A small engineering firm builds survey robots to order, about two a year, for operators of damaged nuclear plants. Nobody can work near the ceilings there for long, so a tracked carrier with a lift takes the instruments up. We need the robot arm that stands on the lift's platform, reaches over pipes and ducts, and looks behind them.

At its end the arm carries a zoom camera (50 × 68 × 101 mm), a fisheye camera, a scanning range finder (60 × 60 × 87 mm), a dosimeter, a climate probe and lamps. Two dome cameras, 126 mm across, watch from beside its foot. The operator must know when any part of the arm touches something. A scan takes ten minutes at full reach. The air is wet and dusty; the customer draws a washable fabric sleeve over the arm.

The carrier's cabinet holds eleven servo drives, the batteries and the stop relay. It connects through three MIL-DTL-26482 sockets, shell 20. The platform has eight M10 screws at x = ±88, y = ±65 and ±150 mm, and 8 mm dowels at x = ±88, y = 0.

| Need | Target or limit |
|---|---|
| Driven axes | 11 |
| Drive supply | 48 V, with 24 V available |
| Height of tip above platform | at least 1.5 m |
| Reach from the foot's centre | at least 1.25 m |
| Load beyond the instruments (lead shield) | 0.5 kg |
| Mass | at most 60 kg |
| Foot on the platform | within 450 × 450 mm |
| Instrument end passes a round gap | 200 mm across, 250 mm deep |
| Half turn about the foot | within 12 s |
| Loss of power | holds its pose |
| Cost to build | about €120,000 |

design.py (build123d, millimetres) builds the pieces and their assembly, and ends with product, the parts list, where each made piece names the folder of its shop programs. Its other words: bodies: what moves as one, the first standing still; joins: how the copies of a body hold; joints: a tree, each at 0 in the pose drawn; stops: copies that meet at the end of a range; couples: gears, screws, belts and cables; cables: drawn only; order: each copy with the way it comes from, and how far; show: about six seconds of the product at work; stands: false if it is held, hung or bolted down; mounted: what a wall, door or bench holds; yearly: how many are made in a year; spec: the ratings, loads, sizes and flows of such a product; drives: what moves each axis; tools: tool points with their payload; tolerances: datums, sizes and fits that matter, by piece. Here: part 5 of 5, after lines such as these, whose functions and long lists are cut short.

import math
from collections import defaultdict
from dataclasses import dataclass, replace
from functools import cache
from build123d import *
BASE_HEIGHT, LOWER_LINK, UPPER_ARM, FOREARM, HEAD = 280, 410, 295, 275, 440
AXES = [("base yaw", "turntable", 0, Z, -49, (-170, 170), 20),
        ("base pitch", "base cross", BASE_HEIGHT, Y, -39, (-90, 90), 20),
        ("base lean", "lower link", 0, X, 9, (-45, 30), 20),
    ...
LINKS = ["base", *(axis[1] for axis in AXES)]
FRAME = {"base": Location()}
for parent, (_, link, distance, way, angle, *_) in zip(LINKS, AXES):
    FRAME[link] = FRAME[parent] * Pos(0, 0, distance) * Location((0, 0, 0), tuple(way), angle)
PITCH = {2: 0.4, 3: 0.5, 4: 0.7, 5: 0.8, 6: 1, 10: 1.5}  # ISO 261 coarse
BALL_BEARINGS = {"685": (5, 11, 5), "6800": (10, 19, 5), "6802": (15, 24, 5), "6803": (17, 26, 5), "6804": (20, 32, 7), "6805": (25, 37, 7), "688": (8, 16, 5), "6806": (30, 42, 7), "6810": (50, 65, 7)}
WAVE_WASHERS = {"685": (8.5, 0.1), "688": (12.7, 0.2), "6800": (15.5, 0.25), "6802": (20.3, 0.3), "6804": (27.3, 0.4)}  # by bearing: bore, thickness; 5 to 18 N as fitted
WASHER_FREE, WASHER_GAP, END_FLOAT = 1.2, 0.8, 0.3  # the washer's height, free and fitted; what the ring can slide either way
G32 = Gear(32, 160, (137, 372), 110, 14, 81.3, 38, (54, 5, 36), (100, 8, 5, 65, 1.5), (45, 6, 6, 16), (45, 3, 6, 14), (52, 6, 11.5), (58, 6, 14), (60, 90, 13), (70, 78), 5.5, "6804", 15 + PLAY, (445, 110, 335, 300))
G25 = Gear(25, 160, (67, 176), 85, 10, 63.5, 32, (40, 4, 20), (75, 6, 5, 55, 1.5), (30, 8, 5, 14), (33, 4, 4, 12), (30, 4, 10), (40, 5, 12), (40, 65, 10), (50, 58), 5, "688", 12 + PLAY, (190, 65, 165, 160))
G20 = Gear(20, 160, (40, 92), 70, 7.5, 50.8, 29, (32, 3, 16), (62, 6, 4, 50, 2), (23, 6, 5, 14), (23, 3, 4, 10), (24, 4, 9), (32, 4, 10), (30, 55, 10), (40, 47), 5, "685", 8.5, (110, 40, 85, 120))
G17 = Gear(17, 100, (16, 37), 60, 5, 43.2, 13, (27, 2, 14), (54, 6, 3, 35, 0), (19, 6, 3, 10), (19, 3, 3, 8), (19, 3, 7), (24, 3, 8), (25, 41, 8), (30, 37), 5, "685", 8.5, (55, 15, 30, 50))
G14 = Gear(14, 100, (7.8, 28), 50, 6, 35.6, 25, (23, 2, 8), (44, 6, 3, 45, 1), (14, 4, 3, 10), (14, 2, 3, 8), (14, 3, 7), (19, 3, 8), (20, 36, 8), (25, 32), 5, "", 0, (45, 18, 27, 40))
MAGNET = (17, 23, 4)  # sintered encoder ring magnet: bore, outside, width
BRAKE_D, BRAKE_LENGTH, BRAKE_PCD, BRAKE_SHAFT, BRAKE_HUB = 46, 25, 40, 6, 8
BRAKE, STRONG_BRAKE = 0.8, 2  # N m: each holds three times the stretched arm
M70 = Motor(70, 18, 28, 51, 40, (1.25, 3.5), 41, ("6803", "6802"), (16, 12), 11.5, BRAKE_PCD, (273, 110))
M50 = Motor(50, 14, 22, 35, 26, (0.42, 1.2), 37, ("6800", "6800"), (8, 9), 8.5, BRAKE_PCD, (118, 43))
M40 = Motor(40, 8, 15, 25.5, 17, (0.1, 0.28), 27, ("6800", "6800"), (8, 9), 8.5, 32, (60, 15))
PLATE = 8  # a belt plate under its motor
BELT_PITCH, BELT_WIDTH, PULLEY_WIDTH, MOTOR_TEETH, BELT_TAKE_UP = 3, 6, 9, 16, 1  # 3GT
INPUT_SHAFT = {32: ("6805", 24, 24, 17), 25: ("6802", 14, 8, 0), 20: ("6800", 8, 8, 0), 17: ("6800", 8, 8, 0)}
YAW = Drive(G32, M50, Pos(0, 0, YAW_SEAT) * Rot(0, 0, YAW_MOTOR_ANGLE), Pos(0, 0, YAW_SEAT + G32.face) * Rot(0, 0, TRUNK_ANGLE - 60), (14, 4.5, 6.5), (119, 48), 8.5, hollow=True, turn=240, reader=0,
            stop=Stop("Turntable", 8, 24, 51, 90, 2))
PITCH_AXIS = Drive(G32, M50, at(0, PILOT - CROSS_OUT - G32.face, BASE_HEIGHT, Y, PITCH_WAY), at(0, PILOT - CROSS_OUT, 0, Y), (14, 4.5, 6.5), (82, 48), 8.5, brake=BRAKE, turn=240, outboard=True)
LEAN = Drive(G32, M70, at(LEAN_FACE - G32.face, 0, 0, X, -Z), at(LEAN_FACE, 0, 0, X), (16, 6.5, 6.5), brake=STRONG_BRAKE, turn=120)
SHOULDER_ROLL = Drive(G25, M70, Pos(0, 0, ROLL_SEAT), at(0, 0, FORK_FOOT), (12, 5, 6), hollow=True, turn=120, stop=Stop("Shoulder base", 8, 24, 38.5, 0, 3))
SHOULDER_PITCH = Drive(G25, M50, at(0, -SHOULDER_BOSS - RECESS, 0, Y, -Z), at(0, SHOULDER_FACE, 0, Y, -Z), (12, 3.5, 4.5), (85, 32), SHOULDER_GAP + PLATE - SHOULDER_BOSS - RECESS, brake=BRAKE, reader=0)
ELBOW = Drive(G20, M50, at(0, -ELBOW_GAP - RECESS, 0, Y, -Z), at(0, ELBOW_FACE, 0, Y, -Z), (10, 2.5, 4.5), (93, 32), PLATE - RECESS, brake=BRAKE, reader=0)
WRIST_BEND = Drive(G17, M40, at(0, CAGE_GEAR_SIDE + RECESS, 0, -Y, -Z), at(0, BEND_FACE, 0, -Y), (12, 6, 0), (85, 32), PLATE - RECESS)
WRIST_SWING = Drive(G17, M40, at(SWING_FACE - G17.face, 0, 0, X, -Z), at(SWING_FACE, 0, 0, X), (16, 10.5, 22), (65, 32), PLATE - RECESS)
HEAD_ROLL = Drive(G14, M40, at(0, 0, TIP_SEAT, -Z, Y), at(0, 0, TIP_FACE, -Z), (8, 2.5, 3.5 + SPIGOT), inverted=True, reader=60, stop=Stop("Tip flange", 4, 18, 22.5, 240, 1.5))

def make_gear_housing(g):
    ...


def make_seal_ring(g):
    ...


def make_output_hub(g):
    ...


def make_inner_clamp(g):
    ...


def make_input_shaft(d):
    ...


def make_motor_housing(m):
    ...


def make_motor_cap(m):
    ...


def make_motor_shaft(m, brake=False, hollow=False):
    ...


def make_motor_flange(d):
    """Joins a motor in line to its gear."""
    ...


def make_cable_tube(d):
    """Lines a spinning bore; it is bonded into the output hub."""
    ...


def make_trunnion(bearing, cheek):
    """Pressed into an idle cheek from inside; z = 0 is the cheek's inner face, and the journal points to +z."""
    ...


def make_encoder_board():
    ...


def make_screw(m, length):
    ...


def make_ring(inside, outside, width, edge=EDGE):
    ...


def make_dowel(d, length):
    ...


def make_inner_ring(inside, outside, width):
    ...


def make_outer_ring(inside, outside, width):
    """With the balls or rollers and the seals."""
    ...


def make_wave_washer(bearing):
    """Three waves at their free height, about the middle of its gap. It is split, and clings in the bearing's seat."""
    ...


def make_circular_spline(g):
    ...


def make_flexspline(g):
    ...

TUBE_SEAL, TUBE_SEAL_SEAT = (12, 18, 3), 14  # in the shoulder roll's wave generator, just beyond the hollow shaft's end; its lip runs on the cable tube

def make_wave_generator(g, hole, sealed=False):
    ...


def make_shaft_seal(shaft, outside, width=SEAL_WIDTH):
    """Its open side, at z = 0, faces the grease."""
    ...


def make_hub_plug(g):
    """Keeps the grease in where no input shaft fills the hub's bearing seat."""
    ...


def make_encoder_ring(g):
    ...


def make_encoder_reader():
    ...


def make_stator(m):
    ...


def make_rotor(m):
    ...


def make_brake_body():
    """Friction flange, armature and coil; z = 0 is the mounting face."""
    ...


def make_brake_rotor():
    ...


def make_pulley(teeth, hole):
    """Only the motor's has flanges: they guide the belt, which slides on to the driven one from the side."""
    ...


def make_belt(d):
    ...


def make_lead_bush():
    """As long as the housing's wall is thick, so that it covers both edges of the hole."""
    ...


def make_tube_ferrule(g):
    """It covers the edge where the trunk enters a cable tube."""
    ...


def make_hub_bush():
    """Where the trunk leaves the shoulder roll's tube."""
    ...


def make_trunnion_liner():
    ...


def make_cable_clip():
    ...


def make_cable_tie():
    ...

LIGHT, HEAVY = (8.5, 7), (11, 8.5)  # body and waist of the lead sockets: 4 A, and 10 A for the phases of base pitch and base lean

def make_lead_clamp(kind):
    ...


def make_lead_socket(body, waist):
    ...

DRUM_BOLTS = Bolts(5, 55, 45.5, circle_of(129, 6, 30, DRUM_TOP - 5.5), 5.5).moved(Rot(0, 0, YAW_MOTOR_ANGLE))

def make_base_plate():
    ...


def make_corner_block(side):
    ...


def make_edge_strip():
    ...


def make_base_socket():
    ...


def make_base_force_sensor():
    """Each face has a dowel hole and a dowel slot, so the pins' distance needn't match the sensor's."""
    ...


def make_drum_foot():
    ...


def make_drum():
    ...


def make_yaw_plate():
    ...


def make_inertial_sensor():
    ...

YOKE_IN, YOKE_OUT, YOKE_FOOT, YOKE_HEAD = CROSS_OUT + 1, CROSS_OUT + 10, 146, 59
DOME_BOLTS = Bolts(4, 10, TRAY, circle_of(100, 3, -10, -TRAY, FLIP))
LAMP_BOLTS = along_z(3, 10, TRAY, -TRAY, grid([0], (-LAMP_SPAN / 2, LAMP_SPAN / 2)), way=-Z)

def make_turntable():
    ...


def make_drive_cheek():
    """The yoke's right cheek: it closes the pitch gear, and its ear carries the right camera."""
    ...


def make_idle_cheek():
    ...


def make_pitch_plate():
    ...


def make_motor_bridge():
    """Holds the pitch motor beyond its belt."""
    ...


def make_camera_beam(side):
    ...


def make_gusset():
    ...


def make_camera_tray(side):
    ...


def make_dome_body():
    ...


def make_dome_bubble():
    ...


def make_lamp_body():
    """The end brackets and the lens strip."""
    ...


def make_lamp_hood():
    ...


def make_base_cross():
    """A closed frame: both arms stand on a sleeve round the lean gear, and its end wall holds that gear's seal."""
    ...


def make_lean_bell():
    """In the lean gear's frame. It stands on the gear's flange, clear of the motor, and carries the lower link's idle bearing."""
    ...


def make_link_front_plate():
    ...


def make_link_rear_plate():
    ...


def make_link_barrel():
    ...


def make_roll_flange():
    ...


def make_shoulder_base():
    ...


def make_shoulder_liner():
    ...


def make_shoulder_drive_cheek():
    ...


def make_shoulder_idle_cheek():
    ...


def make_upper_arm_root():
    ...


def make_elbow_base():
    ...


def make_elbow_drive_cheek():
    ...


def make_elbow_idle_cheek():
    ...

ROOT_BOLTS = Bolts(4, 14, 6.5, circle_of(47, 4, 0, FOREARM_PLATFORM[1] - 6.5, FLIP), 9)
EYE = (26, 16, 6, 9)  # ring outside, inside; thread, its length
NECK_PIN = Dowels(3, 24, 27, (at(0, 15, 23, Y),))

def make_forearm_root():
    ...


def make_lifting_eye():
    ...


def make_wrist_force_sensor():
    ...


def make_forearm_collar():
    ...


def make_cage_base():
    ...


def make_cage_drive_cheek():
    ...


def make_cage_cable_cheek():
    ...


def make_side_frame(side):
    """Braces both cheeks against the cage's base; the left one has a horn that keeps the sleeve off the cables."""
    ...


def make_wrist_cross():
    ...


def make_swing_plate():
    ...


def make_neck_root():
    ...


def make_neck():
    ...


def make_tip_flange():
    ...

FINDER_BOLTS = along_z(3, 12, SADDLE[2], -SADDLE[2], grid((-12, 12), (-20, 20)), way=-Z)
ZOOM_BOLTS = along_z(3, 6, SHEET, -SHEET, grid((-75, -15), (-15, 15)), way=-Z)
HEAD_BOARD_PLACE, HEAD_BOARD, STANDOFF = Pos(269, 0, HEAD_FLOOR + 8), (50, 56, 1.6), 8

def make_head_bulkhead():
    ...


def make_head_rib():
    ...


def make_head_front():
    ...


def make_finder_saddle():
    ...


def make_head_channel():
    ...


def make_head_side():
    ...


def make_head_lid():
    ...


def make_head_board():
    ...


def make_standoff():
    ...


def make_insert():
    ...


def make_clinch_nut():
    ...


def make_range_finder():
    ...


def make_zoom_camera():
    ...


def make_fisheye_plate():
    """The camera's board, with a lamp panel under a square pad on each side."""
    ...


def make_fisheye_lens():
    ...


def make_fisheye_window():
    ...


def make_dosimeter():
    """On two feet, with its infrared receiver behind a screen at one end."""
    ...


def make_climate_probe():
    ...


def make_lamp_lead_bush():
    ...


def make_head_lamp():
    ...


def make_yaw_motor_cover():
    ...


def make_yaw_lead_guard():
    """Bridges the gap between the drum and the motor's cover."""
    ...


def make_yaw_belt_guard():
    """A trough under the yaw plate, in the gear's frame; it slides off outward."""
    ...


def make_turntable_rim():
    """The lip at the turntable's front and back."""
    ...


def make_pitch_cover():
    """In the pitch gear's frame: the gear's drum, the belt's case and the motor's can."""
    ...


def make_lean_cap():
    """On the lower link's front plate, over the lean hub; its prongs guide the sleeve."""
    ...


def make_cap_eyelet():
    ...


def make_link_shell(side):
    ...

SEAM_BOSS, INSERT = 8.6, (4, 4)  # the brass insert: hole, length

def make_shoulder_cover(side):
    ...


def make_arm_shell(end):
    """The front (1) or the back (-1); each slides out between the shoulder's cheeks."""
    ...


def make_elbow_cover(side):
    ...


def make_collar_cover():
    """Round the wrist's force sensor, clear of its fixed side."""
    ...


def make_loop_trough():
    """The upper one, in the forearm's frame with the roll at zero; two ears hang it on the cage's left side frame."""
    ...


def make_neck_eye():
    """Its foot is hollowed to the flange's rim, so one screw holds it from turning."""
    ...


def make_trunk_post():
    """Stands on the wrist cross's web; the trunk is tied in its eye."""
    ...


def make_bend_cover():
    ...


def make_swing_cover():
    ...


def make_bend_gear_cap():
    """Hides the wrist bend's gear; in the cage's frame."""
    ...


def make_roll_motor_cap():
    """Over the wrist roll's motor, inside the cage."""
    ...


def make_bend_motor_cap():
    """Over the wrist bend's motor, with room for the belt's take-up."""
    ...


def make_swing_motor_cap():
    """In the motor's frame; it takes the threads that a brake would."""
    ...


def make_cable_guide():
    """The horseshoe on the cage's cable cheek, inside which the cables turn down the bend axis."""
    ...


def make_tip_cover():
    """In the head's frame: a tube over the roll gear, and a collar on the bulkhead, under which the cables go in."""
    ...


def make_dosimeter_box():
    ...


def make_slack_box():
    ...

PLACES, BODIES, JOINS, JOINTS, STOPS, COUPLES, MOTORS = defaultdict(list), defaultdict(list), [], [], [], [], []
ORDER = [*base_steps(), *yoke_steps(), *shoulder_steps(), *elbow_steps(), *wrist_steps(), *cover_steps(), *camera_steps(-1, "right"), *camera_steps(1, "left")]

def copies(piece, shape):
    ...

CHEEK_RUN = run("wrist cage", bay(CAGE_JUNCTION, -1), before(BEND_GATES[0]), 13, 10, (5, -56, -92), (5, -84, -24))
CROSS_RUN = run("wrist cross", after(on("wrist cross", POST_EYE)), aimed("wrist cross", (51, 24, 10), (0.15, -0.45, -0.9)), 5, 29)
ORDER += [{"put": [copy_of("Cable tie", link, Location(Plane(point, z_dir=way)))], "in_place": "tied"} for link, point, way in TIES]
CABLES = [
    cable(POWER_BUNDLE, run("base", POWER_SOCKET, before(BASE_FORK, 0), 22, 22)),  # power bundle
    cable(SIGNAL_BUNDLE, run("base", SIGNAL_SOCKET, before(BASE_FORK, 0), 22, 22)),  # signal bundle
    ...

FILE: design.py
if __name__ == "__main__":
    assembly = Compound(children=[
        *copies("Base plate", make_base_plate()),  # Base plate
        *copies("Corner block right", make_corner_block(1)),  # Corner block right
        *copies("Corner block left", make_corner_block(-1)),  # Corner block left
        *copies("Edge strip", make_edge_strip()),  # Edge strip
        *copies("Base socket", make_base_socket()),  # Base socket
        *copies("Base force sensor", make_base_force_sensor()),  # Base force sensor
        *copies("Drum foot", make_drum_foot()),  # Drum foot
        *copies("Yaw plate", make_yaw_plate()),  # Yaw plate
        *copies("Motor housing 50", make_motor_housing(M50)),  # Motor housing 50
        *copies("Stator 50", make_stator(M50)),  # Stator 50
        *copies("Motor shaft 50", make_motor_shaft(M50)),  # Motor shaft 50
        *copies("Rotor 50", make_rotor(M50)),  # Rotor 50
        *copies("Encoder magnet", make_ring(*MAGNET)),  # Encoder magnet
        *copies("Motor cap 50", make_motor_cap(M50)),  # Motor cap 50
        *copies("Bearing 6800 inner ring", make_inner_ring(*BALL_BEARINGS["6800"])),  # Bearing 6800 inner ring
        *copies("Bearing 6800 outer ring", make_outer_ring(*BALL_BEARINGS["6800"])),  # Bearing 6800 outer ring
        *copies("Wave washer 685", make_wave_washer("685")),  # Wave washer 685
        *copies("Wave washer 688", make_wave_washer("688")),  # Wave washer 688
        *copies("Wave washer 6800", make_wave_washer("6800")),  # Wave washer 6800
        *copies("Wave washer 6802", make_wave_washer("6802")),  # Wave washer 6802
        *copies("Wave washer 6804", make_wave_washer("6804")),  # Wave washer 6804
        *copies("Encoder board", make_encoder_board()),  # Encoder board
        *copies("Lead bush", make_lead_bush()),  # Lead bush
        *copies("Pulley 16", make_pulley(16, 8)),  # Pulley 16
        *copies("Input shaft 32", make_input_shaft(YAW)),  # Input shaft 32
        *copies("Bearing 6805 inner ring", make_inner_ring(*BALL_BEARINGS["6805"])),  # Bearing 6805 inner ring
        *copies("Bearing 6805 outer ring", make_outer_ring(*BALL_BEARINGS["6805"])),  # Bearing 6805 outer ring
        *copies("Bearing 6804 inner ring", make_inner_ring(*BALL_BEARINGS["6804"])),  # Bearing 6804 inner ring
        *copies("Bearing 6804 outer ring", make_outer_ring(*BALL_BEARINGS["6804"])),  # Bearing 6804 outer ring
        *copies("Pulley 48", make_pulley(48, INPUT_SHAFT[32][2])),  # Pulley 48
        *copies("Belt 357", make_belt(YAW)),  # Belt 357
        *copies("Wave generator 32 hollow", make_wave_generator(G32, YAW.bore)),  # Wave generator 32 hollow
        *copies("Output hub 32", make_output_hub(G32)),  # Output hub 32
        *copies("Gear housing 32", make_gear_housing(G32)),  # Gear housing 32
        *copies("Crossed roller 32 inner ring", make_inner_ring(*G32.bearing)),  # Crossed roller 32 inner ring
        *copies("Crossed roller 32 outer ring", make_outer_ring(*G32.bearing)),  # Crossed roller 32 outer ring
        *copies("Inner clamp 32", make_inner_clamp(G32)),  # Inner clamp 32
        *copies("Flexspline 32", make_flexspline(G32)),  # Flexspline 32
        *copies("Bearing 6803 inner ring", make_inner_ring(*BALL_BEARINGS["6803"])),  # Bearing 6803 inner ring
        *copies("Bearing 6803 outer ring", make_outer_ring(*BALL_BEARINGS["6803"])),  # Bearing 6803 outer ring
        *copies("Circular spline 32", make_circular_spline(G32)),  # Circular spline 32
        *copies("Seal ring 32", make_seal_ring(G32)),  # Seal ring 32
        *copies("Shaft seal 32", make_shaft_seal(*G32.seal)),  # Shaft seal 32
        *copies("Encoder ring 32", make_encoder_ring(G32)),  # Encoder ring 32
        *copies("Encoder reader", make_encoder_reader()),  # Encoder reader
        *copies("Dowel 3x8", make_dowel(3, 8)),  # Dowel 3x8
        *copies("Dowel 4x10", make_dowel(4, 10)),  # Dowel 4x10
        *copies("Dowel 4x12", make_dowel(4, 12)),  # Dowel 4x12
        *copies("Dowel 4x18", make_dowel(4, 18)),  # Dowel 4x18
        *copies("Dowel 5x12", make_dowel(5, 12)),  # Dowel 5x12
        *copies("Dowel 5x18", make_dowel(5, 18)),  # Dowel 5x18
        *copies("Dowel 6x14", make_dowel(6, 14)),  # Dowel 6x14
        *copies("Dowel 6x20", make_dowel(6, 20)),  # Dowel 6x20
        *copies("Dowel 6x40", make_dowel(6, 40)),  # Dowel 6x40
        *copies("Dowel 8x18", make_dowel(8, 18)),  # Dowel 8x18
        *copies("Dowel 8x24", make_dowel(8, 24)),  # Dowel 8x24
        *copies("Cable tube 32", make_cable_tube(YAW)),  # Cable tube 32
        *copies("Tube ferrule 32", make_tube_ferrule(G32)),  # Tube ferrule 32
        *copies("Drum", make_drum()),  # Drum
        *copies("Yaw lead guard", make_yaw_lead_guard()),  # Yaw lead guard
        *copies("Yaw belt guard", make_yaw_belt_guard()),  # Yaw belt guard
        *copies("Inertial sensor", make_inertial_sensor()),  # Inertial sensor
        *copies("Turntable", make_turntable()),  # Turntable
        *copies("Turntable rim", make_turntable_rim()),  # Turntable rim
        *copies("Yoke drive cheek", make_drive_cheek()),  # Yoke drive cheek
        *copies("Base cross", make_base_cross()),  # Base cross
        *copies("Pitch plate", make_pitch_plate()),  # Pitch plate
        *copies("Motor shaft 50 braked", make_motor_shaft(M50, brake=True)),  # Motor shaft 50 braked
        *copies("Brake body", make_brake_body()),  # Brake body
        *copies("Brake rotor", make_brake_rotor()),  # Brake rotor
        *copies("Motor bridge", make_motor_bridge()),  # Motor bridge
        *copies("Belt 246", make_belt(PITCH_AXIS)),  # Belt 246
        *copies("Lean flange", make_motor_flange(LEAN)),  # Lean flange
        *copies("Lean bell", make_lean_bell()),  # Lean bell
        *copies("Motor housing 70", make_motor_housing(M70)),  # Motor housing 70
        *copies("Stator 70", make_stator(M70)),  # Stator 70
        *copies("Motor shaft 70 braked", make_motor_shaft(M70, brake=True)),  # Motor shaft 70 braked
        *copies("Rotor 70", make_rotor(M70)),  # Rotor 70
        *copies("Motor cap 70", make_motor_cap(M70)),  # Motor cap 70
        *copies("Bearing 6802 inner ring", make_inner_ring(*BALL_BEARINGS["6802"])),  # Bearing 6802 inner ring
        *copies("Bearing 6802 outer ring", make_outer_ring(*BALL_BEARINGS["6802"])),  # Bearing 6802 outer ring
        *copies("Strong brake body", make_brake_body()),  # Strong brake body
        *copies("Strong brake rotor", make_brake_rotor()),  # Strong brake rotor
        *copies("Wave generator 32", make_wave_generator(G32, LEAN.bore)),  # Wave generator 32
        *copies("Hub plug 32", make_hub_plug(G32)),  # Hub plug 32
        *copies("Camera beam right", make_camera_beam(-1)),  # Camera beam right
        *copies("Lead clamp 1", make_lead_clamp("1")),  # Lead clamp 1
        *copies("Lead clamp 2", make_lead_clamp("2")),  # Lead clamp 2
        *copies("Lead clamp 2 heavy", make_lead_clamp("2 heavy")),  # Lead clamp 2 heavy
        *copies("Lead clamp 3", make_lead_clamp("3")),  # Lead clamp 3
        *copies("Lead socket", make_lead_socket(*LIGHT)),  # Lead socket
        *copies("Lead socket heavy", make_lead_socket(*HEAVY)),  # Lead socket heavy
        *copies("Link barrel", make_link_barrel()),  # Link barrel
        *copies("Roll flange", make_roll_flange()),  # Roll flange
        *copies("Motor shaft 70 hollow", make_motor_shaft(M70, hollow=True)),  # Motor shaft 70 hollow
        *copies("Wave generator 25", make_wave_generator(G25, SHOULDER_PITCH.bore)),  # Wave generator 25
        *copies("Wave generator 25 hollow", make_wave_generator(G25, SHOULDER_ROLL.bore, sealed=True)),  # Wave generator 25 hollow
        *copies("Tube seal", make_shaft_seal(*TUBE_SEAL)),  # Tube seal
        *copies("Output hub 25", make_output_hub(G25)),  # Output hub 25
        *copies("Gear housing 25", make_gear_housing(G25)),  # Gear housing 25
        *copies("Crossed roller 25 inner ring", make_inner_ring(*G25.bearing)),  # Crossed roller 25 inner ring
        *copies("Crossed roller 25 outer ring", make_outer_ring(*G25.bearing)),  # Crossed roller 25 outer ring
        *copies("Inner clamp 25", make_inner_clamp(G25)),  # Inner clamp 25
        *copies("Flexspline 25", make_flexspline(G25)),  # Flexspline 25
        *copies("Circular spline 25", make_circular_spline(G25)),  # Circular spline 25
        *copies("Seal ring 25", make_seal_ring(G25)),  # Seal ring 25
        *copies("Shaft seal 25", make_shaft_seal(*G25.seal)),  # Shaft seal 25
        *copies("Encoder ring 25", make_encoder_ring(G25)),  # Encoder ring 25
        *copies("Cable tube 25", make_cable_tube(SHOULDER_ROLL)),  # Cable tube 25
        *copies("Tube ferrule 25", make_tube_ferrule(G25)),  # Tube ferrule 25
        *copies("Hub bush", make_hub_bush()),  # Hub bush
        *copies("Link rear plate", make_link_rear_plate()),  # Link rear plate
        *copies("Bearing 6810 inner ring", make_inner_ring(*BALL_BEARINGS["6810"])),  # Bearing 6810 inner ring
        *copies("Bearing 6810 outer ring", make_outer_ring(*BALL_BEARINGS["6810"])),  # Bearing 6810 outer ring
        *copies("Link front plate", make_link_front_plate()),  # Link front plate
        *copies("Cable clip", make_cable_clip()),  # Cable clip
        *copies("Lean cap", make_lean_cap()),  # Lean cap
        *copies("Cap eyelet", make_cap_eyelet()),  # Cap eyelet
        *copies("Camera beam left", make_camera_beam(1)),  # Camera beam left
        *copies("Yaw motor cover", make_yaw_motor_cover()),  # Yaw motor cover
        *copies("Yoke idle cheek", make_idle_cheek()),  # Yoke idle cheek
        *copies("Yoke trunnion", make_trunnion("6810", YOKE_OUT - YOKE_IN)),  # Yoke trunnion
        *copies("Pitch cover", make_pitch_cover()),  # Pitch cover
        *copies("Elbow base", make_elbow_base()),  # Elbow base
        *copies("Wave generator 20", make_wave_generator(G20, ELBOW.bore)),  # Wave generator 20
        *copies("Output hub 20", make_output_hub(G20)),  # Output hub 20
        *copies("Gear housing 20", make_gear_housing(G20)),  # Gear housing 20
        *copies("Crossed roller 20 inner ring", make_inner_ring(*G20.bearing)),  # Crossed roller 20 inner ring
        *copies("Crossed roller 20 outer ring", make_outer_ring(*G20.bearing)),  # Crossed roller 20 outer ring
        *copies("Inner clamp 20", make_inner_clamp(G20)),  # Inner clamp 20
        *copies("Flexspline 20", make_flexspline(G20)),  # Flexspline 20
        *copies("Hub plug 11", make_hub_plug(G20)),  # Hub plug 11
        *copies("Circular spline 20", make_circular_spline(G20)),  # Circular spline 20
        *copies("Seal ring 20", make_seal_ring(G20)),  # Seal ring 20
        *copies("Shaft seal 20", make_shaft_seal(*G20.seal)),  # Shaft seal 20
        *copies("Encoder ring 20", make_encoder_ring(G20)),  # Encoder ring 20
        *copies("Upper arm root", make_upper_arm_root()),  # Upper arm root
        *copies("Arm shell back", make_arm_shell(-1)),  # Arm shell back
        *copies("Arm shell front", make_arm_shell(1)),  # Arm shell front
        *copies("Shoulder base", make_shoulder_base()),  # Shoulder base
        *copies("Shoulder liner", make_shoulder_liner()),  # Shoulder liner
        *copies("Shoulder drive cheek", make_shoulder_drive_cheek()),  # Shoulder drive cheek
        *copies("Input shaft 25", make_input_shaft(SHOULDER_PITCH)),  # Input shaft 25
        *copies("Pulley 32", make_pulley(32, 8)),  # Pulley 32
        *copies("Belt 255", make_belt(SHOULDER_PITCH)),  # Belt 255
        *copies("Bearing 688 inner ring", make_inner_ring(*BALL_BEARINGS["688"])),  # Bearing 688 inner ring
        *copies("Bearing 688 outer ring", make_outer_ring(*BALL_BEARINGS["688"])),  # Bearing 688 outer ring
        *copies("Shoulder idle cheek", make_shoulder_idle_cheek()),  # Shoulder idle cheek
        *copies("Trunnion", make_trunnion("6806", PLATE)),  # Trunnion
        *copies("Trunnion liner", make_trunnion_liner()),  # Trunnion liner
        *copies("Bearing 6806 inner ring", make_inner_ring(*BALL_BEARINGS["6806"])),  # Bearing 6806 inner ring
        *copies("Bearing 6806 outer ring", make_outer_ring(*BALL_BEARINGS["6806"])),  # Bearing 6806 outer ring
        *copies("Cage base", make_cage_base()),  # Cage base
        *copies("Wave generator 17", make_wave_generator(G17, WRIST_BEND.bore)),  # Wave generator 17
        *copies("Output hub 17", make_output_hub(G17)),  # Output hub 17
        *copies("Gear housing 17", make_gear_housing(G17)),  # Gear housing 17
        *copies("Crossed roller 17 inner ring", make_inner_ring(*G17.bearing)),  # Crossed roller 17 inner ring
        *copies("Crossed roller 17 outer ring", make_outer_ring(*G17.bearing)),  # Crossed roller 17 outer ring
        *copies("Inner clamp 17", make_inner_clamp(G17)),  # Inner clamp 17
        *copies("Flexspline 17", make_flexspline(G17)),  # Flexspline 17
        *copies("Circular spline 17", make_circular_spline(G17)),  # Circular spline 17
        *copies("Seal ring 17", make_seal_ring(G17)),  # Seal ring 17
        *copies("Shaft seal 17", make_shaft_seal(*G17.seal)),  # Shaft seal 17
        *copies("Encoder ring 17", make_encoder_ring(G17)),  # Encoder ring 17
        *copies("Roll motor cap", make_roll_motor_cap()),  # Roll motor cap
        *copies("Forearm collar", make_forearm_collar()),  # Forearm collar
        *copies("Wrist force sensor", make_wrist_force_sensor()),  # Wrist force sensor
        *copies("Collar cover", make_collar_cover()),  # Collar cover
        *copies("Forearm root", make_forearm_root()),  # Forearm root
        *copies("Lifting eye", make_lifting_eye()),  # Lifting eye
        *copies("Elbow drive cheek", make_elbow_drive_cheek()),  # Elbow drive cheek
        *copies("Input shaft 20", make_input_shaft(ELBOW)),  # Input shaft 20
        *copies("Belt 279", make_belt(ELBOW)),  # Belt 279
        *copies("Bearing 685 inner ring", make_inner_ring(*BALL_BEARINGS["685"])),  # Bearing 685 inner ring
        *copies("Bearing 685 outer ring", make_outer_ring(*BALL_BEARINGS["685"])),  # Bearing 685 outer ring
        *copies("Elbow idle cheek", make_elbow_idle_cheek()),  # Elbow idle cheek
        *copies("Wrist cross", make_wrist_cross()),  # Wrist cross
        *copies("Swing plate", make_swing_plate()),  # Swing plate
        *copies("Motor housing 40", make_motor_housing(M40)),  # Motor housing 40
        *copies("Stator 40", make_stator(M40)),  # Stator 40
        *copies("Motor shaft 40", make_motor_shaft(M40)),  # Motor shaft 40
        *copies("Rotor 40", make_rotor(M40)),  # Rotor 40
        *copies("Motor cap 40", make_motor_cap(M40)),  # Motor cap 40
        *copies("Input shaft 17", make_input_shaft(WRIST_BEND)),  # Input shaft 17
        *copies("Belt 195", make_belt(WRIST_SWING)),  # Belt 195
        *copies("Swing motor cap", make_swing_motor_cap()),  # Swing motor cap
        *copies("Neck", make_neck()),  # Neck
        *copies("Head channel", make_head_channel()),  # Head channel
        *copies("Fisheye camera plate", make_fisheye_plate()),  # Fisheye camera plate
        *copies("Fisheye camera lens", make_fisheye_lens()),  # Fisheye camera lens
        *copies("Fisheye camera window", make_fisheye_window()),  # Fisheye camera window
        *copies("Finder saddle", make_finder_saddle()),  # Finder saddle
        *copies("Range finder", make_range_finder()),  # Range finder
        *copies("Head lid", make_head_lid()),  # Head lid
        *copies("Clinch nut", make_clinch_nut()),  # Clinch nut
        *copies("Standoff", make_standoff()),  # Standoff
        *copies("Head board", make_head_board()),  # Head board
        *copies("Head rib", make_head_rib()),  # Head rib
        *copies("Zoom camera", make_zoom_camera()),  # Zoom camera
        *copies("Head front", make_head_front()),  # Head front
        *copies("Head side", make_head_side()),  # Head side
        *copies("Climate probe", make_climate_probe()),  # Climate probe
        *copies("Lamp lead bush", make_lamp_lead_bush()),  # Lamp lead bush
        *copies("Head lamp", make_head_lamp()),  # Head lamp
        *copies("Tip motor flange", make_motor_flange(HEAD_ROLL)),  # Tip motor flange

        *copies("Wave generator 14", make_wave_generator(G14, HEAD_ROLL.bore)),  # Wave generator 14
        *copies("Output hub 14", make_output_hub(G14)),  # Output hub 14
        *copies("Gear housing 14", make_gear_housing(G14)),  # Gear housing 14
        *copies("Crossed roller 14 inner ring", make_inner_ring(*G14.bearing)),  # Crossed roller 14 inner ring
        *copies("Crossed roller 14 outer ring", make_outer_ring(*G14.bearing)),  # Crossed roller 14 outer ring
        *copies("Inner clamp 14", make_inner_clamp(G14)),  # Inner clamp 14
        *copies("Flexspline 14", make_flexspline(G14)),  # Flexspline 14
        *copies("Circular spline 14", make_circular_spline(G14)),  # Circular spline 14
        *copies("Seal ring 14", make_seal_ring(G14)),  # Seal ring 14
        *copies("Shaft seal 14", make_shaft_seal(*G14.seal)),  # Shaft seal 14
        *copies("Encoder ring 14", make_encoder_ring(G14)),  # Encoder ring 14
        *copies("Head bulkhead", make_head_bulkhead()),  # Head bulkhead
        *copies("Dosimeter", make_dosimeter()),  # Dosimeter
        *copies("Dosimeter box", make_dosimeter_box()),  # Dosimeter box
        *copies("Slack box", make_slack_box()),  # Slack box
        *copies("Cable tie", make_cable_tie()),  # Cable tie
        *copies("Tip cover", make_tip_cover()),  # Tip cover
        *copies("Tip flange", make_tip_flange()),  # Tip flange
        *copies("Neck root", make_neck_root()),  # Neck root
        *copies("Cross pin", make_dowel(NECK_PIN.d, NECK_PIN.length)),  # Cross pin
        *copies("Cage drive cheek", make_cage_drive_cheek()),  # Cage drive cheek
        *copies("Bend gear cap", make_bend_gear_cap()),  # Bend gear cap
        *copies("Bend motor cap", make_bend_motor_cap()),  # Bend motor cap
        *copies("Swing cover", make_swing_cover()),  # Swing cover
        *copies("Bend cover", make_bend_cover()),  # Bend cover
        *copies("Cage cable cheek", make_cage_cable_cheek()),  # Cage cable cheek
        *copies("Cable guide", make_cable_guide()),  # Cable guide
        *copies("Side frame left", make_side_frame(-1)),  # Side frame left
        *copies("Side frame right", make_side_frame(1)),  # Side frame right
        *copies("Loop trough", make_loop_trough()),  # Loop trough
        *copies("Neck eye", make_neck_eye()),  # Neck eye
        *copies("Trunk post", make_trunk_post()),  # Trunk post
        *copies("Link shell right", make_link_shell(-1)),  # Link shell right
        *copies("Link shell left", make_link_shell(1)),  # Link shell left
        *copies("Shoulder cover right", make_shoulder_cover(-1)),  # Shoulder cover right
        *copies("Shoulder cover left", make_shoulder_cover(1)),  # Shoulder cover left
        *copies("Insert", make_insert()),  # Insert
        *copies("Elbow cover right", make_elbow_cover(-1)),  # Elbow cover right
        *copies("Elbow cover left", make_elbow_cover(1)),  # Elbow cover left
        *copies("Dome camera body", make_dome_body()),  # Dome camera body
        *copies("Dome camera bubble", make_dome_bubble()),  # Dome camera bubble
        *copies("Gusset", make_gusset()),  # Gusset
        *copies("Camera tray right", make_camera_tray(-1)),  # Camera tray right
        *copies("Flood lamp body", make_lamp_body()),  # Flood lamp body
        *copies("Flood lamp hood", make_lamp_hood()),  # Flood lamp hood
        *copies("Camera tray left", make_camera_tray(1)),  # Camera tray left
        *copies("Screw M2x4", make_screw(2, 4)),  # Screw M2x4
        *copies("Screw M2x5", make_screw(2, 5)),  # Screw M2x5
        *copies("Screw M3x6", make_screw(3, 6)),  # Screw M3x6
        *copies("Screw M3x8", make_screw(3, 8)),  # Screw M3x8
        *copies("Screw M3x10", make_screw(3, 10)),  # Screw M3x10
        *copies("Screw M3x12", make_screw(3, 12)),  # Screw M3x12
        *copies("Screw M3x14", make_screw(3, 14)),  # Screw M3x14
        *copies("Screw M3x16", make_screw(3, 16)),  # Screw M3x16
        *copies("Screw M3x20", make_screw(3, 20)),  # Screw M3x20
        *copies("Screw M3x30", make_screw(3, 30)),  # Screw M3x30
        *copies("Screw M3x35", make_screw(3, 35)),  # Screw M3x35
        *copies("Screw M3x40", make_screw(3, 40)),  # Screw M3x40
        *copies("Screw M3x45", make_screw(3, 45)),  # Screw M3x45
        *copies("Screw M3x50", make_screw(3, 50)),  # Screw M3x50
        *copies("Screw M4x10", make_screw(4, 10)),  # Screw M4x10
        *copies("Screw M4x12", make_screw(4, 12)),  # Screw M4x12
        *copies("Screw M4x14", make_screw(4, 14)),  # Screw M4x14
        *copies("Screw M4x18", make_screw(4, 18)),  # Screw M4x18
        *copies("Screw M4x30", make_screw(4, 30)),  # Screw M4x30
        *copies("Screw M4x50", make_screw(4, 50)),  # Screw M4x50
        *copies("Screw M5x14", make_screw(5, 14)),  # Screw M5x14
        *copies("Screw M5x16", make_screw(5, 16)),  # Screw M5x16
        *copies("Screw M5x55", make_screw(5, 55)),  # Screw M5x55
        *copies("Screw M5x65", make_screw(5, 65)),  # Screw M5x65
        *copies("Screw M6x12", make_screw(6, 12)),  # Screw M6x12
        *copies("Screw M6x14", make_screw(6, 14)),  # Screw M6x14
        *copies("Screw M6x16", make_screw(6, 16)),  # Screw M6x16
        *copies("Screw M6x25", make_screw(6, 25)),  # Screw M6x25
    ])

# ---------------------------------------------------------------- materials and bought parts
ALLOY, STRONG_ALLOY, SHAFT_STEEL = "aluminium 6061-T6", "aluminium 7075-T6", "alloy steel 42CrMo4"


def made(names, material, finish):
    return {name: {"folder": name.lower().replace(" ", "_"), "material": material, "finish": finish} for name in PLACES if name.startswith(names)}


def bought(name, material, finish, grams, *bolts):
    """bolts: the screws that go into it."""
    ends = [(b.m, p * Pos(0, 0, -b.grip), b.length - b.grip + 2 * PITCH[b.m]) for b in bolts for p in b.places]
    threads = [{"male": False, "d": m, "pitch": PITCH[m], "from": tuple(p.position), "to": tuple((p * Pos(0, 0, -deep)).position)} for m, p, deep in ends]
    return {"bought": name, "material": material, "finish": finish, "grams": grams, **({"threads": threads} if threads else {})}


PIECES = {**made(("Base plate", "Corner block", "Edge strip", "Drum", "Yaw plate", "Camera beam", "Camera tray", "Gusset", "Motor housing", "Motor cap", "Head bulkhead", "Head rib", "Head front", "Finder saddle"), ALLOY, "aluminium"),
          **made(("Turntable", "Yoke", "Pitch plate", "Motor bridge", "Base cross", "Lean flange", "Lean bell", "Link", "Roll flange", "Shoulder", "Upper arm root", "Elbow", "Forearm", "Cage", "Side frame", "Wrist cross", "Swing plate",
                  "Neck", "Tip", "Trunnion", "Gear housing", "Seal ring", "Output hub", "Inner clamp"), STRONG_ALLOY, "aluminium"),
          **made(("Motor shaft", "Input shaft"), SHAFT_STEEL, "bright steel"),
          **made(("Head channel", "Head side", "Head lid"), "aluminium 5052-H32", "aluminium"),
          **made("Cable tube", "stainless steel 304", "stainless steel"),
          **made(("Encoder board", "Head board"), "FR4", "green plastic"),
          **made(("Yaw motor cover", "Yaw lead guard", "Yaw belt guard", "Turntable rim", "Pitch cover", "Lean cap", "Link shell", "Arm shell", "Elbow cover", "Collar cover", "Bend cover", "Swing cover", "Bend gear cap",
                  "Roll motor cap", "Bend motor cap", "Swing motor cap", "Cable guide", "Tip cover", "Dosimeter box", "Slack box"), "PA12", "#e4e4e2 paint"),
          **made(("Lead clamp", "Loop trough", "Trunk post", "Neck eye"), "PA12", "white plastic"),
          **made("Shoulder cover", "ASA", "#e4e4e2 paint"),  # too large for the powder bed
          **{name: {"bought": "ISO4762 " + name.split()[1]} for name in PLACES if name.startswith("Screw")},
          "Cross pin": {"bought": f"ISO2338 {NECK_PIN.d}x{NECK_PIN.length}"},
          "Insert": {"bought": f"INSERT M3x{INSERT[1]}"},
          "Cap eyelet": bought("eyelet for a 13 hole, bore 9", "brass", "nickel", 3),
          "Shoulder liner": bought("thin-wall cable bush 20 x 19 x 11", "PA6", "black plastic", 0.4),
          "Standoff": {"bought": f"STANDOFF M3x{STANDOFF}"},
          "Clinch nut": {"bought": "CLINCH M3"},
          "Lead bush": bought("cable bush for a 5.5 hole, bore 4.2, 6 long", "rubber NBR", "black rubber", 0.1),
          "Tube seal": bought("lip seal {} x {} x {}".format(*TUBE_SEAL), "rubber NBR", "black rubber", 0.5),
          "Hub bush": bought("cable bush for a 12 hole, bore 10.4, 6 long", "rubber NBR", "black rubber", 0.2),
          "Tube ferrule 32": bought("flanged end bush for a 15 x 0.5 tube, bore 13.2", "PA6", "black plastic", 0.2),
          "Tube ferrule 25": bought("flanged end bush for a 12 x 0.5 tube, bore 10.2", "PA6", "black plastic", 0.1),
          "Lamp lead bush": bought("cable bush for a 3.2 hole, bore 2.2, 8 long", "rubber NBR", "black rubber", 0.05),
          "Trunnion liner": bought("thin-wall cable bush 24 x 23 x 16", "PA6", "black plastic", 0.7),
          "Encoder magnet": bought("diametric ring magnet 23 x 17 x 4, sintered NdFeB N42SH", "magnet", "nickel", 5.7),
          "Encoder reader": bought("absolute encoder reader, 18 bit, RS-485, 5 V 0.1 A", "epoxy", "black plastic", 1),
          "Cable clip": bought("P-clip for 9.5 mm cable, hole 3.4", "PA66", "black plastic", 1),
          "Cable tie": {**bought("cable tie 2.5 x 100, cut off", "PA66", "white plastic", 0.1), "flexible": True},
          "Lead socket": bought("slim keyed in-line socket for crimp contacts, 7 ways at 2.2 pitch, 250 V 4 A", "PBT-GF30", "black plastic", 1.2),
          "Lead socket heavy": bought("keyed in-line hybrid socket for crimp contacts, 3 ways 250 V 10 A for AWG 20 and 4 signal ways", "PBT-GF30", "black plastic", 2.4),
          "Base socket": bought("keyed circular box socket MIL-DTL-26482, shell 20, 41 crimp contacts, 600 V 7.5 A", "aluminium", "nickel", 35),
          "Base force sensor": bought("six-axis force sensor 205 x 34, 5 kN, 500 N m, 12 V", "stainless steel", "#9a8f86 steel", 5200, DRUM_BOLTS),
          "Wrist force sensor": bought("six-axis force sensor 72 x 25, 500 N, 40 N m, 12 V", "aluminium", "aluminium", 240, ROOT_BOLTS),
          "Inertial sensor": bought("inertial measurement unit, 12 V 1 W", "aluminium", "#a39a8a aluminium", 75),
          "Lifting eye": {**bought("eye bolt M6, 75 kg, yellow zinc", "steel C15E", "brass", 20), "threads": [{"male": True, "d": EYE[2], "pitch": 1, "from": (0, 0, 0), "to": (0, 0, -EYE[3])}]},
          "Dome camera body": bought("pan and tilt network dome camera, 12 V 6 W", "PC-ABS", "#e4e6e2 plastic", 480, DOME_BOLTS),
          "Dome camera bubble": bought("pan and tilt network dome camera, 12 V 6 W", "PC", "#1c1a1e plastic", 120),
          "Flood lamp body": bought("LED bar lamp 104, 12 V 4 W", "PC", "black plastic", 30, LAMP_BOLTS),
          "Flood lamp hood": bought("LED bar lamp 104, 12 V 4 W", "aluminium", "aluminium", 35),
          "Head lamp": bought("LED bar lamp 62, 12 V 2 W", "PC", "black plastic", 12),
          "Range finder": bought("scanning laser range finder, 30 m, 60 x 60 x 87, 12 V 8 W", "PC", "black plastic", 210, FINDER_BOLTS),
          "Zoom camera": bought("zoom camera block, 20 x, 12 V 4 W", "PC", "black plastic", 270, ZOOM_BOLTS),
          "Fisheye camera plate": bought("fisheye camera with two LED panels, 12 V 4 W", "aluminium", "#8e857c aluminium", 70),
          "Fisheye camera lens": bought("fisheye camera with two LED panels, 12 V 4 W", "glass", "#1c1a1e plastic", 40),
          "Fisheye camera window": bought("fisheye camera with two LED panels, 12 V 4 W", "PC", "clear", 10),
          "Dosimeter": bought("gamma dosimeter with infrared port and screened receiver, 5 V", "ABS", "grey plastic", 110),
          "Climate probe": bought("temperature and humidity probe, 5 V", "ABS", "#cfc9bd plastic", 6)}
for g in (G32, G25, G20, G17, G14):
    reducer = f"strain wave reducer set with D bore and holes to order, size {g.size} {'short ' * (g is G17)}cup, ratio {g.ratio}, {g.torque[0]} N m"
    roller = "sealed crossed roller bearing {} x {} x {}".format(*g.bearing)
    PIECES |= {f"Circular spline {g.size}": bought(reducer, "cast iron", "grey steel", g.grams[0]),
               f"Flexspline {g.size}": bought(reducer, "alloy steel", "bright steel", g.grams[1]),
               **{name: bought(reducer, "bearing steel", "bright steel", g.grams[2]) for name in PLACES if name.startswith(f"Wave generator {g.size}")},
               f"Crossed roller {g.size} inner ring": bought(roller, "bearing steel", "ground steel", round(0.3 * g.grams[3])),
               f"Crossed roller {g.size} outer ring": bought(roller, "bearing steel", "ground steel", round(0.7 * g.grams[3])),
               f"Shaft seal {g.size}": bought("lip seal {} x {} x 4".format(*g.seal), "rubber NBR", "black rubber", round(g.seal[0] / 14)),
               f"Encoder ring {g.size}": bought(f"absolute magnetic encoder ring, bore {g.seal[0]}", "steel", "dark grey steel", round(g.seal[0] / 7))}
for kind, torque, watts, grams in (("Brake", BRAKE, 7, 185), ("Strong brake", STRONG_BRAKE, 9, 215)):
    unit = f"power-off holding brake {torque} N m, 24 V {watts} W, D bore {BRAKE_SHAFT}, {BRAKE_D} x {BRAKE_LENGTH}"
    PIECES |= {f"{kind} body": bought(unit, "mild steel S235", "zinc steel", grams), f"{kind} rotor": bought(unit, "steel hub, aluminium disc with linings", "black plastic", 13)}
for m, volts in ((M70, 48), (M50, 48), (M40, 24)):
    frameless = f"frameless torque motor {m.od} x {m.stack}, bore {m.bore}, {m.torque[0]} N m, {volts} V"
    PIECES |= {f"Stator {m.od}": bought(frameless, "electrical steel and copper", "copper", m.grams[0]), f"Rotor {m.od}": bought(frameless, "steel and magnets", "dark grey steel", m.grams[1])}
for name in PLACES:
    kind, size = (name.split() + [""])[:2]
    if kind == "Bearing":
        inside, outside, width = BALL_BEARINGS[size]
        PIECES[name] = {"bought": f"BEARING {size}"} if inside < 30 else bought(f"thin section bearing {inside} x {outside} x {width}, radial, sealed", "bearing steel", "ground steel", round(inside * (0.3 if "inner" in name else 0.6)))
    elif size == "plug":
        PIECES[name] = bought(f"sealing cap {name[-2:]} x {7 if name[-2:] == '32' else 5}", "rubber NBR", "black rubber", round(int(name[-2:]) ** 2 / 250, 1))
    elif size == "washer":
        race = name.split()[2]
        (inside, thick), outside = WAVE_WASHERS[race], BALL_BEARINGS[race][1]
        PIECES[name] = {**bought(f"split wave washer for bearing preload, {outside} x {inside} x {thick}, three waves, free height {WASHER_FREE}", "spring steel", "dark grey steel", round((outside ** 2 - inside ** 2) * thick / 162, 2)), "flexible": True}
    elif kind == "Dowel":
        d, length = map(int, size.split("x"))
        PIECES[name] = bought(f"hardened dowel pin {d} m6 x {length}, steel, ISO 8734", "hardened steel, 60 HRC", "ground steel", round(d * d * length / 162, 1))
    elif kind == "Pulley":
        PIECES[name] = bought(f"timing pulley 3GT, {size} teeth, {BELT_WIDTH} mm belt, D bore, {'two' if int(size) == MOTOR_TEETH else 'no'} flanges", "aluminium 6061", "aluminium", round(int(size) ** 2 / 65))
    elif kind == "Belt":
        PIECES[name] = {**bought(f"timing belt 3GT, {BELT_WIDTH} wide, endless, {size} long", "rubber", "black rubber", round(int(size) / 65)), "flexible": True}

SHIELD_KG = 0.5  # the dosimeter's lead shield, the only load beyond the head
product = {
    "name": "Arm",
    "yearly": 2,
    "pieces": PIECES,
    "bodies": {body: BODIES[body] for body in [*LINKS, *(b for b in BODIES if b not in LINKS)]},
    "joins": JOINS,
    "joints": sorted(JOINTS, key=lambda j: LINKS.index(j["moves"]) if j["moves"] in LINKS else len(LINKS)),
    "stops": STOPS,
    "couples": COUPLES,
    # The flexspline comes with pilot holes for its pins. They are reamed tight through all three pieces, then eased in flexspline and inner clamp.
    "tolerances": {"together": [[f"Inner clamp {g.size}", f"Output hub {g.size}"] for g in (G32, G25, G20, G17, G14)]},
    # The drives are greased for life and built into their links: to reach a gear or the yaw belt, the arm is taken down in the workshop.
    "drives": sorted(MOTORS, key=lambda d: [axis[0] for axis in AXES].index(d["joint"])),
    "tools": [{"on": "Head front-1", "at": tuple((FRAME["head"] * Pos(0, 0, HEAD)).position), "payload_kg": SHIELD_KG}],
    "cables": CABLES,
    "order": ORDER,  # the cables have no steps: each is threaded and plugged with its link, before the clips and covers
    "stands": False,
    "mounted": ["Base plate-1"],
    "spec": {"grams": 53000, "volts": 48},
    "show": [{"move": {"base yaw": 40, "base pitch": 25, "base lean": -9, "shoulder roll": -16, "shoulder pitch": -45, "elbow": -55, "wrist roll": 38, "wrist bend": 32}, "seconds": 1.6},
             {"move": {"base pitch": 50, "shoulder pitch": -35, "elbow": -35, "wrist bend": 75, "head roll": -62}, "seconds": 1.3},
             {"move": {"base yaw": -30, "base lean": 8, "shoulder roll": 25, "arm roll": -40, "wrist roll": 90, "wrist swing": 30, "head roll": -150}, "seconds": 1.8},
             {"move": {name: 0 for name, *_ in AXES}, "seconds": 1.8}],
}
